**Hand-over after customer visit: microtube rotor**

The customer makes centrifugal vacuum concentrators. Its laboratories dry samples in open microtubes and want bigger batches from the machine they have. They need an exchangeable microtube rotor: 400 a year, at a works cost of about €180 each, balanced.

**Targets**
- At least 180 tubes of 1.5 or 2.0 mL per run.
- 2,000 rpm, with at least 250 g at every tube. A working fill of 0.8 mL must stay in the open tube.
- Allow for brim-full tubes of 3.5 g, spread evenly or filling only two opposite quarters. Stress at most a third of yield.
- Tubes go in and out by hand with under 1 N.
- Within 390 mm swept diameter, tubes included. Rotor at most 100 mm high and 1.2 kg empty, lifted with one hand.
- Set down loaded on a bench, the tubes' tips stay 2 mm clear.
- Empty balance to ISO 21940-11, G6.3.
- Solvent vapour at 80 °C and down to 1 mbar. Washed with neutral detergent and 70% ethanol, autoclaved at 121 °C.

**What it must fit**
- Tubes: body 10.8 mm under a rim of 13 × 1.2 mm, up to 40.6 mm long overall, 9 mm bore, at least 1.6 mL to the brim. Centres at least 13.5 mm apart, and 17 mm in the direction of the cap's hinge.
- Machine shaft, steel: 24 mm body, then a cone of 60° included angle, then a 14.95 mm pilot. A cross pin of 6 × 32 mm has its axis 6 mm below the cone's large end. The shaft turns freely and the user can't see the pin, so the rotor has to find it. Drive torque is 0.5 N·m.
- Retaining knob: a 10 mm screw enters the shaft's end from above. The knob has a 30 mm face and can seat up to 50 mm above the cone's large end.

## Design

**What the brief comes down to**

At 2,000 rpm the angular speed is 209 rad/s, and its square 43,900. A full tube at about 160 mm radius pulls 0.0035 kg × 43,900 × 0.16 m = 25 N. The hard case is two opposite quarters filled: the rotor is balanced, but pulled oval.

**1. Slant the tubes so the liquid stays in**

At speed the liquid's surface stands almost parallel to the rotor's axis. Upright tubes in a flat disc would spill. Tilted by 25°, a 9 mm bore loses a wedge 9/tan 25° = 19 mm long, or 64 mm² × 19/2 = 0.6 mL. That leaves 1.0 mL of 1.6, against 0.8 needed. At 20° only 0.8 mL is left, with no margin. At 30°, with the same hub and diameter, the rotor is 101 mm high, over the limit. I take 25°.

**2. One cone carries every tube**

A wall sloping 25° from horizontal, with holes square to it, gives each tube its tilt and a nearly flat seat for its rim. No separate holders are needed.

**3. Four rings, filled in fours**

Rings of 144, 196, 248 and 300 mm hold 32, 44, 56 and 68 tubes, 200 in all. Each count divides by four, so opposite pairs and opposite quarters balance. Four more in any ring would bring the pitch under 13.5 mm; as drawn it is 13.8 mm or more.

- The inner ring sees 0.072 × 43,900/9.81 = 320 g, the outer 670 g.
- Rings lie 28.7 mm apart along the slope, which leaves 17.6 mm of unpierced band to carry the hoop load and take open caps. Five rings at the closest 17 mm step would make a smaller rotor, but with bands of only 5.9 mm.
- The rim, 348 mm across, reaches past the outer tubes' tips.

**4. Holes that let go**

An 11.1 mm hole gives the 10.8 mm body 0.3 mm of play, and nothing snaps. A 0.5 mm lead-in guides the tip. It opens the mouth to 12.1 mm, so a centred 13 mm rim bears on a ring about 0.4 mm wide. At speed the tube leans outward by about 6° and also bears on the hole's edges, so these must be smooth. Webs between neighbouring holes are at least 2.75 mm wide, and about 1.7 mm at the lead-in.

**5. The dish: aluminium sheet, spun**

The dish holds about 250 cm³ of metal. In steel it alone would weigh 2 kg; in aluminium it weighs 0.68 kg. I choose 6061-T6: a third of its 240 MPa yield is 80 MPa.

Sheet of 3 mm follows from the two-quarters case, which bends the floor at the clamp's edge to an estimated 70 MPa. Bending stress goes with the inverse square of thickness, so 2.5 mm would multiply it by up to 1.44 and break the limit.

Milling the cone from solid starts with a 16 kg block, which the €180 aim rules out. A drawing die doesn't pay at 400 a year. Spinning needs only a mandrel. It asks for a straight cone, a flat floor to clamp the blank (92 mm) and a generous bend (8 mm inside radius), and it thins the wall to about 2.7 mm.

**6. A hub that finds the pin blind**

The hub takes the shaft's cone and pilot. Under it are three crossed slots, 6.5 mm wide and 11 mm deep, with 5 mm ramps at 45°. The shaft never has to turn more than 30°. Neighbouring ramps meet in ridges out to 16.5 mm radius, and the pin ends at 16 mm, so it finds no flat to rest on. With two slots the ramps would part at 11.7 mm and leave flats. The conical seat starts 1 mm above the slots, so it is unbroken.

The hub is 26 mm high to keep the inner tubes off the bench. Their mouths stand 40.2 mm above the foot, and their tips clear it by about 4 mm, or 3 mm when a tube hangs in its play.

**7. The grip is also the nut**

Screws through the floor would put heads and crevices where spills dry. Instead the grip screws onto the hub's M22 × 1 spigot and clamps the floor between two 58 mm faces. Its underside is recessed to 44 mm diameter, so it presses near the edge, where the floor bends.

At a friction of 0.15, 30 N·m gives about 5 kN. The clamp then holds 5,000 N × 0.15 × 25 mm = 19 N·m, against 0.5 N·m of drive. Two dowels in 4.3 mm holes back it up and keep drive torque off the thread.

A plastic grip would creep under this clamp in the autoclave, so the grip is aluminium too. Its 38 mm head over a 29 mm waist gives the fingers a 4.5 mm overhang.

**Making, at 400 a year**
- Dish: spun from a freshly quenched blank, then aged to T6 clamped in a cone, so that no quench distorts it afterwards. Holes drilled square to the wall and countersunk in an indexing jig. Rim dressed for balance, then brushed and hard anodised with the centre hole masked.
- Hub: turned from 6061-T6 bar, with cone, pilot bore, register and seat in one chucking. Slots, ramps and dowel holes milled. Hard anodised.
- Grip: turned from 6061-T6 bar in two chuckings, seat and thread together. Black anodised.
- Bought: two stainless dowels, ISO 2338, 4 × 10.

**Assembly, from above**
1. Stand the hub on a dummy shaft with a pin.
2. Press in the dowels until level with the top of the register.
3. Lower the dish over register and dowels.
4. Screw on the grip with thread lock, to 30 N·m, by a split collar on its flange.
5. On an arbor in the cone, check that the rim runs true within 0.5 mm. Balance by spot-drilling the hub's side, then spin-test with full tubes.

**Check against the brief**
- Places: met, 200.
- Field: met, 320 g at the inner ring.
- Fill: met by calculation, 1.0 mL.
- Stress: to be tested. The estimate is 70 MPa of 80 for two opposite quarters, with the rim moving about 1.1 mm. This is the thinnest margin. It covers the floor only: the stress in the webs between the tube holes, where the wall thins to 2.7 mm, must be worked out before release; if it passes 80 MPa, the dish needs thicker sheet or wider webs.
- Tube force: to be tested; there is 0.3 mm of play.
- Swept diameter: met, 348 mm. Height: met, 87 mm. Mass: met, 0.89 kg. One-handed lift: to be tested.
- Bench clearance: met, about 3 mm at worst.
- Steady on the bench: missed, see below.
- Balance: to be tested on every rotor; G6.3 allows 27 g·mm.
- Heat, vacuum and cleaning: the materials suit 121 °C, detergent and ethanol; thread lock, coating and the closed space in the grip's recess to be tested. Bleach and strong alkali attack the anodising, so the rotor's instructions must bar them. Solvent vapour at 80 °C: not shown. Acid vapours attack anodised aluminium too, so the customer has to name the solvents before coating and thread lock are settled.
- Tube pitch: met, at least 13.8 mm in a ring and 28.7 mm between rings.
- Shaft and pin: sizes met; blind engagement to be tested.
- Knob: met, it seats 41 mm above the cone's large end.
- Cost: not costed. The spun dish and the single-thread clamp serve it, but all pieces, assembly and balancing have to be priced at 400 a year.

One hazard still has to be removed. On the bench the rotor stands on a 58 mm foot, and 8.8 N × 27/(159 × cos 25°) = 1.6 N along an outer tube tips it when empty. It should be loaded in the machine or with a hand on the grip. A solid 100 mm foot would use up the whole mass allowance. With open tubes of solvent aboard, care alone won't do: before release the rotor needs a bench stand, which the model doesn't have, that keeps a push on any hole from tipping it. A push along an outer tube meets the bench 150 + 77 × tan 25° = 186 mm from the axis, and 0.47 mm further out for each millimetre that the stand lifts the hub, so the stand's foot must reach beyond that. Its hold on the hub and a material that bears the solvents still have to be worked out, and the stand's cost must be counted with the rotor's.

design.py (build123d, millimetres) builds the pieces and their assembly, and ends with product, the parts list, where each made piece names the folder of its shop programs. Its other words: bodies: what moves as one, the first standing still; joins: how the copies of a body hold; order: each copy with the way it comes from, and how far; show: about six seconds of the product at work; stands: false if it is held, hung or bolted down; mounted: what a wall, door or bench holds; spins: how it spins; part_of: the larger machine; carries: the load of its use; yearly: how many are made in a year; spec: the ratings, loads, sizes and flows of such a product; tolerances: datums, sizes and fits that matter, by piece.

FILE: design.py
"""Conical rotor for a vacuum concentrator: 200 microtubes of 1.5 or 2 ml at 2,000 rpm."""

from math import cos, radians, sin, tan

from build123d import *


# Dish, sized on its inner face
SHEET = 3  # 3.5 g tubes in two opposite quarters bend the floor to 70 MPa at top speed, of 80 allowed; the wall thins to 2.7 in spinning
SLOPE = 25  # of the wall from the floor, and so of the tubes from the rotor's axis
FLOOR_D = 96
FLOOR_BEND = 8
RIM_D = 346
TUBE_HOLE = 11.1  # standard face: hole for a microtube 1.5 or 2 (body 10.8, rim 13), square to the wall, on which the whole rim lies
LEAD_IN = 0.5
RINGS = [(144, 32), (196, 44), (248, 56), (300, 68)]  # circle, holes

# Grip
FLANGE_D, FLANGE_H = 58, 8
WAIST_D = 29
WAIST_CHAMFER = 2
HEAD_D, HEAD_H = 38, 6
GRIP_H = 25
BORE = 15  # passes the machine's retaining screw; H7 in the hub, where it slides on the shaft's pilot of 14.95
CHAMFER = 1
EDGE = 0.5
RECESS_D, RECESS_H = 44, 1  # the flange squeezes the dish at its edge, where the floor bends
SOCKET_H = 16  # ends 3 over the spigot, so that the gap rinses and drains

# Hub
HUB_D, HUB_H = FLANGE_D, 26  # the inner tubes' tips clear the bench by 4
REGISTER_D = 25  # H7 in the dish
SPIGOT_D, SPIGOT_H = REGISTER_D - 0.01, 16
THREAD_D, PITCH = 22, 1  # M22 x 1, by which the grip clamps the dish
RELIEF_W, NECK_D, UNDERCUT_D = 2.5, 20.5, 22.4  # thread reliefs on the spigot and in the grip
CONE_D, CONE_ANGLE, CONE_Z = 25, 60, 12  # seat for the machine's shaft, unbroken above the slots; it lets go even when dry
SLOTS, SLOT_W, SLOT_H = 3, 6.5, 11  # for the shaft's cross pin of 6 x 32
RAMP = 5  # at 45 degrees; the ramps meet in ridges over the pin's length, so that it finds a slot by itself

# Dowels, ISO 2338: they drive the dish and keep the torque off the grip's thread
DOWELS, DOWEL_CIRCLE = 2, 36
DOWEL_D, DOWEL_L, DOWEL_CHAMFER = 4, 10, 0.4
DOWEL_HOLE, DOWEL_HOLE_H = DOWEL_D - 0.02, 7.5  # reamed, a press fit
DOWEL_DRILL, DOWEL_DRILL_H = 3.8, 8.5
CLEARANCE_HOLE = 4.3

POSE = 18
FLOOR_Z = HUB_H + SHEET
CONE_H = (CONE_D - BORE) / 2 / tan(radians(CONE_ANGLE / 2))


def wall_z(d):
    """Height of the wall's inner face over the floor, at diameter d."""
    return (d - FLOOR_D) / 2 * tan(radians(SLOPE))


def dowel_places():
    return PolarLocations(DOWEL_CIRCLE / 2, DOWELS, 90)


def tube_places(rings=RINGS):
    """The middle of each hole's mouth; Z points up along the tube."""
    return [Pos(Z=wall_z(d)) * place * Rot(Y=-SLOPE) for d, count in rings for place in PolarLocations(d / 2, count)]


def make_dish():
    """Spun cone with four rings of tube holes. Origin on the floor's upper face."""
    with BuildPart() as drill:  # reaches above the mouth, since the wall curves up beside it
        Cylinder(TUBE_HOLE / 2, 4 * SHEET)
        with Locations((0, 0, -LEAD_IN)):
            Cone(TUBE_HOLE / 2, TUBE_HOLE / 2 + 2 * LEAD_IN, 2 * LEAD_IN, align=(Align.CENTER, Align.CENTER, Align.MIN))
    with BuildPart() as dish:
        with BuildSketch(Plane.XZ) as section:
            with BuildLine():
                inside = FilletPolyline((REGISTER_D / 2, 0), (FLOOR_D / 2, 0), (RIM_D / 2, wall_z(RIM_D)), radius=FLOOR_BEND)
                offset(inside, SHEET, side=Side.RIGHT)
            make_face()
            fillet(section.vertices().sort_by(Axis.X)[-2:], EDGE)
        revolve()
        chamfer(dish.faces().sort_by(Axis.Z)[0].inner_wires()[0].edges(), EDGE)  # clears the spigot's root
        with Locations(tube_places()):
            add(drill.part, mode=Mode.SUBTRACT)
        with dowel_places():
            Hole(CLEARANCE_HOLE / 2)
    return dish.part


def make_grip():
    """Waisted knob that lifts the rotor, and the nut that clamps the dish. Origin on its underside."""
    neck = GRIP_H - HEAD_H
    with BuildPart() as grip:
        with BuildSketch(Plane.XZ) as section:
            Polygon((RECESS_D / 2, 0), (FLANGE_D / 2, 0), (FLANGE_D / 2, FLANGE_H), (WAIST_D / 2, FLANGE_H),
                    (WAIST_D / 2, neck), (HEAD_D / 2, neck), (HEAD_D / 2, GRIP_H), (BORE / 2, GRIP_H),
                    (BORE / 2, SOCKET_H), (UNDERCUT_D / 2, SOCKET_H), (UNDERCUT_D / 2, SOCKET_H - RELIEF_W),
                    (THREAD_D / 2, SOCKET_H - RELIEF_W), (THREAD_D / 2, RECESS_H), (RECESS_D / 2, RECESS_H), align=None)
            chamfer([v for v in section.vertices() if v.X == WAIST_D / 2], WAIST_CHAMFER)
            chamfer([v for v in section.vertices() if (v.X, v.Y) in ((FLANGE_D / 2, FLANGE_H), (BORE / 2, GRIP_H))], CHAMFER)
            chamfer([v for v in section.vertices() if v.X == HEAD_D / 2 or (v.X, v.Y) in ((FLANGE_D / 2, 0), (THREAD_D / 2, RECESS_H))], EDGE)
        revolve()
    return grip.part


def make_hub():
    """Seats on the machine's shaft, takes its drive pin and centres the dish. Origin on its underside."""
    top = HUB_H + SPIGOT_H
    with BuildPart() as hub:
        with BuildSketch(Plane.XZ) as section:
            Polygon((CONE_D / 2, 0), (HUB_D / 2, 0), (HUB_D / 2, HUB_H), (SPIGOT_D / 2, HUB_H), (SPIGOT_D / 2, FLOOR_Z),
                    (NECK_D / 2, FLOOR_Z), (NECK_D / 2, FLOOR_Z + RELIEF_W), (THREAD_D / 2, FLOOR_Z + RELIEF_W), (THREAD_D / 2, top),
                    (BORE / 2, top), (BORE / 2, CONE_Z + CONE_H), (CONE_D / 2, CONE_Z), align=None)
            chamfer([v for v in section.vertices() if (v.X, v.Y) == (THREAD_D / 2, top)], CHAMFER)
            chamfer([v for v in section.vertices() if v.X == HUB_D / 2 or (v.X, v.Y) in ((SPIGOT_D / 2, FLOOR_Z), (BORE / 2, top))], EDGE)
        revolve()
        with BuildSketch(*[Plane.YZ.rotated((0, 0, n * 180 / SLOTS)) for n in range(SLOTS)]):
            Polygon((0, 0), (SLOT_W / 2 + RAMP, 0), (SLOT_W / 2, RAMP), (SLOT_W / 2, SLOT_H), (0, SLOT_H), align=None)
            mirror(about=Plane.YZ)
        extrude(amount=HUB_D, both=True, mode=Mode.SUBTRACT)
        with Locations((0, 0, HUB_H)), dowel_places():
            Hole(DOWEL_HOLE / 2, DOWEL_HOLE_H)
            Hole(DOWEL_DRILL / 2, DOWEL_DRILL_H)
    return hub.part


def make_dowel():
    """ISO 2338 parallel pin. Origin on its lower end."""
    with BuildPart() as dowel:
        with BuildSketch():
            Circle(DOWEL_D / 2)
        extrude(amount=DOWEL_L)
        chamfer(dowel.edges().filter_by(GeomType.CIRCLE), DOWEL_CHAMFER)
    return dowel.part


if __name__ == "__main__":
    dowel = make_dowel()
    assembly = Compound(children=[
        Location((0, 0, 0), (0, 0, POSE)) * make_hub(),  # Hub-1
        Location((0, 0, FLOOR_Z), (0, 0, POSE)) * make_dish(),  # Rotor dish-1
        Location((0, 0, FLOOR_Z), (0, 0, POSE)) * make_grip(),  # Grip-1
        *[Location((0, 0, FLOOR_Z - DOWEL_L), (0, 0, POSE)) * place * dowel for place in dowel_places()],  # Dowel
    ])

DOWEL_COPIES = [f"Dowel-{n + 1}" for n in range(DOWELS)]
WEIGHT = 8.8  # newtons, empty
WAIST = [WAIST_D / 2, 0, FLOOR_Z + (FLANGE_H + GRIP_H - HEAD_H) / 2]
HEAD = [HEAD_D / 2, 0, FLOOR_Z + GRIP_H - HEAD_H / 2]
RIM = [RIM_D / 2, 0, FLOOR_Z + wall_z(RIM_D)]
OUTER_HOLE = list((Location((0, 0, FLOOR_Z), (0, 0, POSE)) * tube_places(RINGS[-1:])[0]).position)
SEAT = [HUB_D / 2 - 2, 0, HUB_H]
REGISTER = [SPIGOT_D / 2, 0, HUB_H + SHEET / 2]
PILOT = [BORE / 2, 0, HUB_H - 2]

product = {
    "name": "Vacuum concentrator microtube rotor, 200 places",
    "yearly": 400,
    "part_of": "centrifugal vacuum concentrator",
    "pieces": {
        "Rotor dish": {"folder": "dish", "material": "aluminium 6061-T6", "finish": "#747270 anodised"},
        "Grip": {"folder": "grip", "material": "aluminium 6061-T6", "finish": "#1c1c1e anodised",
                 "threads": [{"male": False, "d": THREAD_D, "pitch": PITCH, "from": [0, 0, RECESS_H], "to": [0, 0, SOCKET_H - RELIEF_W]}]},
        "Hub": {"folder": "hub", "material": "aluminium 6061-T6", "finish": "#1c1c1e anodised",
                "threads": [{"male": True, "d": THREAD_D, "pitch": PITCH, "from": [0, 0, FLOOR_Z + RELIEF_W], "to": [0, 0, HUB_H + SPIGOT_H]}]},
        "Dowel": {"bought": f"ISO2338 {DOWEL_D}x{DOWEL_L}", "material": "stainless steel 304", "finish": "stainless steel"},
    },
    "bodies": {"rotor": ["Hub-1", "Rotor dish-1", "Grip-1", *DOWEL_COPIES]},
    "joins": [[dowel, "Hub-1", "press"] for dowel in DOWEL_COPIES],
    "stands": False, "mounted": ["Hub-1"],  # it sits on the machine's shaft, under that machine's retaining knob; lifted off, it stands on its hub
    "spins": {"axis": [0, 0, 1], "at": [0, 0, 0]},  # turned by the pin of the machine's shaft, in the machine's bearings
    "order": [
        {"put": ["Hub-1"]},  # upright on a dummy shaft, whose pin keeps it from turning
        {"put": DOWEL_COPIES, "from": [0, 0, 1], "travel": 25},  # pressed down to the height of the register
        {"put": ["Rotor dish-1"], "from": [0, 0, 1], "travel": 25},
        {"put": ["Grip-1"], "from": [0, 0, 1], "travel": 70},  # thread lock, 30 N m by a split collar on the flange; then the rotor is balanced on its cone
    ],
    "show": [{"move": {"spin": 720}, "seconds": 6, "steady": True}],
    "carries": [{"on": ["Rotor dish-1"], "newtons": 7}],  # 200 full tubes of 3.5 g, at rest
    "tolerances": {  # on an arbor in the hub's cone the rim runs true within 0.5, and the whole rotor is balanced to G6.3 (27 g mm)
        "Hub": {"general": "ISO 2768-fH", "datums": [SEAT, REGISTER],  # the cone is bored in one pass with the pilot: run-out 0.02, 80% bearing on its plug gauge, 0.1 in height
                "features": [{"at": REGISTER, "size": "js6"},
                             {"at": PILOT, "d": BORE, "size": "H7", "position": 0.02, "ra": 0.8},
                             *[{"at": [HUB_D / 3, side * SLOT_W / 2, (RAMP + SLOT_H) / 2], "place": 0.05} for side in (-1, 1)]]},
        "Rotor dish": {"general": "ISO 2768-mK", "datums": [[FLANGE_D / 2 - 2, 0, -SHEET], [REGISTER_D / 2, 0, -SHEET / 2]],
                       "features": [{"at": [REGISTER_D / 2, 0, -SHEET / 2], "size": "H7"},
                                    *[{"at": list((tube_places([ring])[0] * Pos(TUBE_HOLE / 2, 0, -SHEET / 2)).position), "size": "H11", "position": 0.2}
                                      for ring in RINGS]]},  # for each hole of the ring
        "Grip": {"general": "ISO 2768-mK", "datums": [[FLANGE_D / 2 - 2, 0, 0], [FLANGE_D / 2, 0, FLANGE_H / 2]]},
    },
    "spec": {
        "size": [348, 348, None], "grams": 890, "rpm": 2000, "rcf": 670,  # rcf at the outer ring's holes; 745 at its tubes' tips
        "mates": [["Rotor dish-1", "tube 1.5 hole"], ["Rotor dish-1", "tube 2 hole"]],
        "wetted": ["Rotor dish-1", "Grip-1", "Hub-1"],  # only by vapour, spills and washing; the sample stays in its tube
        "meets": ["water", "ethanol", "autoclave"], "range_c": [4, 121], "celsius": [4, 80],
        "loads": [{"on": "Rotor dish-1", "newtons": 25, "way": [cos(radians(POSE)), sin(radians(POSE)), 0], "at": OUTER_HOLE},  # a full tube at top speed; 200 pull 3.9 kN in all, see SHEET
                  {"on": "Rotor dish-1", "newtons": 100, "way": [0, 0, -1], "at": RIM}],  # a hand on the rim
        "acts": [
            {"act": "lift", "mate": "bench", "from": 0, "to": 100, "grip": "Grip-1", "at": WAIST, "by": ["weight"],
             "curve": [[0, 0], [1, WEIGHT], [100, WEIGHT]], "source": "worked"},
            {"act": "lower onto the shaft", "mate": "drive shaft", "from": 0, "to": 40, "grip": "Grip-1", "at": WAIST,
             "by": ["weight", "grease", "the drive pin on the ramps, which turn the shaft up to 30 degrees"],
             "curve": [[0, -WEIGHT], [30, 1 - WEIGHT], [32, 2 - WEIGHT], [38, 1 - WEIGHT], [40, 0]], "source": "worked"},
            {"act": "rotor fix", "mate": "retaining knob", "from": 0, "to": 1800, "grip": "Grip-1", "at": HEAD, "hold": "Rotor dish-1",  # the hand turns the machine's knob on the grip's head
             "by": ["the thread of the machine's knob"], "curve": [[0, 20], [1770, 20], [1800, 2000]], "source": "worked"},
            {"act": "tube into hole", "mate": "tube 1.5", "from": 0, "to": 38, "grip": "Rotor dish-1", "at": OUTER_HOLE, "hold": "Grip-1",  # the hand holds the tube
             "by": ["weight", "rubbing in the hole"], "curve": [[0, -0.03], [18, -0.03], [37.5, -0.02], [38, 0]], "source": "worked"},
            {"act": "turn to the next holes", "mate": "drive shaft", "from": 0, "to": 90, "grip": "Grip-1", "at": HEAD,
             "by": ["drag of the machine's bearings"], "curve": [[0, 0], [2, 20], [10, 10], [90, 10]], "source": "worked"},
            {"act": "tube from hole", "mate": "tube 1.5", "from": 0, "to": 38, "grip": "Rotor dish-1", "at": OUTER_HOLE, "hold": "Grip-1",  # the hand holds the tube
             "by": ["weight", "rubbing in the hole"], "curve": [[0, 0], [0.5, 0.3], [2, 0.05], [38, 0.03]], "source": "worked"},
            {"act": "undo the retaining knob", "mate": "retaining knob", "from": 0, "to": 1800, "grip": "Grip-1", "at": HEAD, "hold": "Rotor dish-1",  # as for fixing
             "by": ["the thread of the machine's knob"], "curve": [[0, 0], [2, 1500], [30, 20], [1800, 20]], "source": "worked"},
            {"act": "lift off the shaft", "mate": "drive shaft", "from": 0, "to": 40, "grip": "Grip-1", "at": WAIST, "by": ["weight", "grease"],
             "curve": [[0, 0], [0.5, WEIGHT + 2], [3, WEIGHT], [40, WEIGHT]], "source": "worked"},
        ],
    },
}
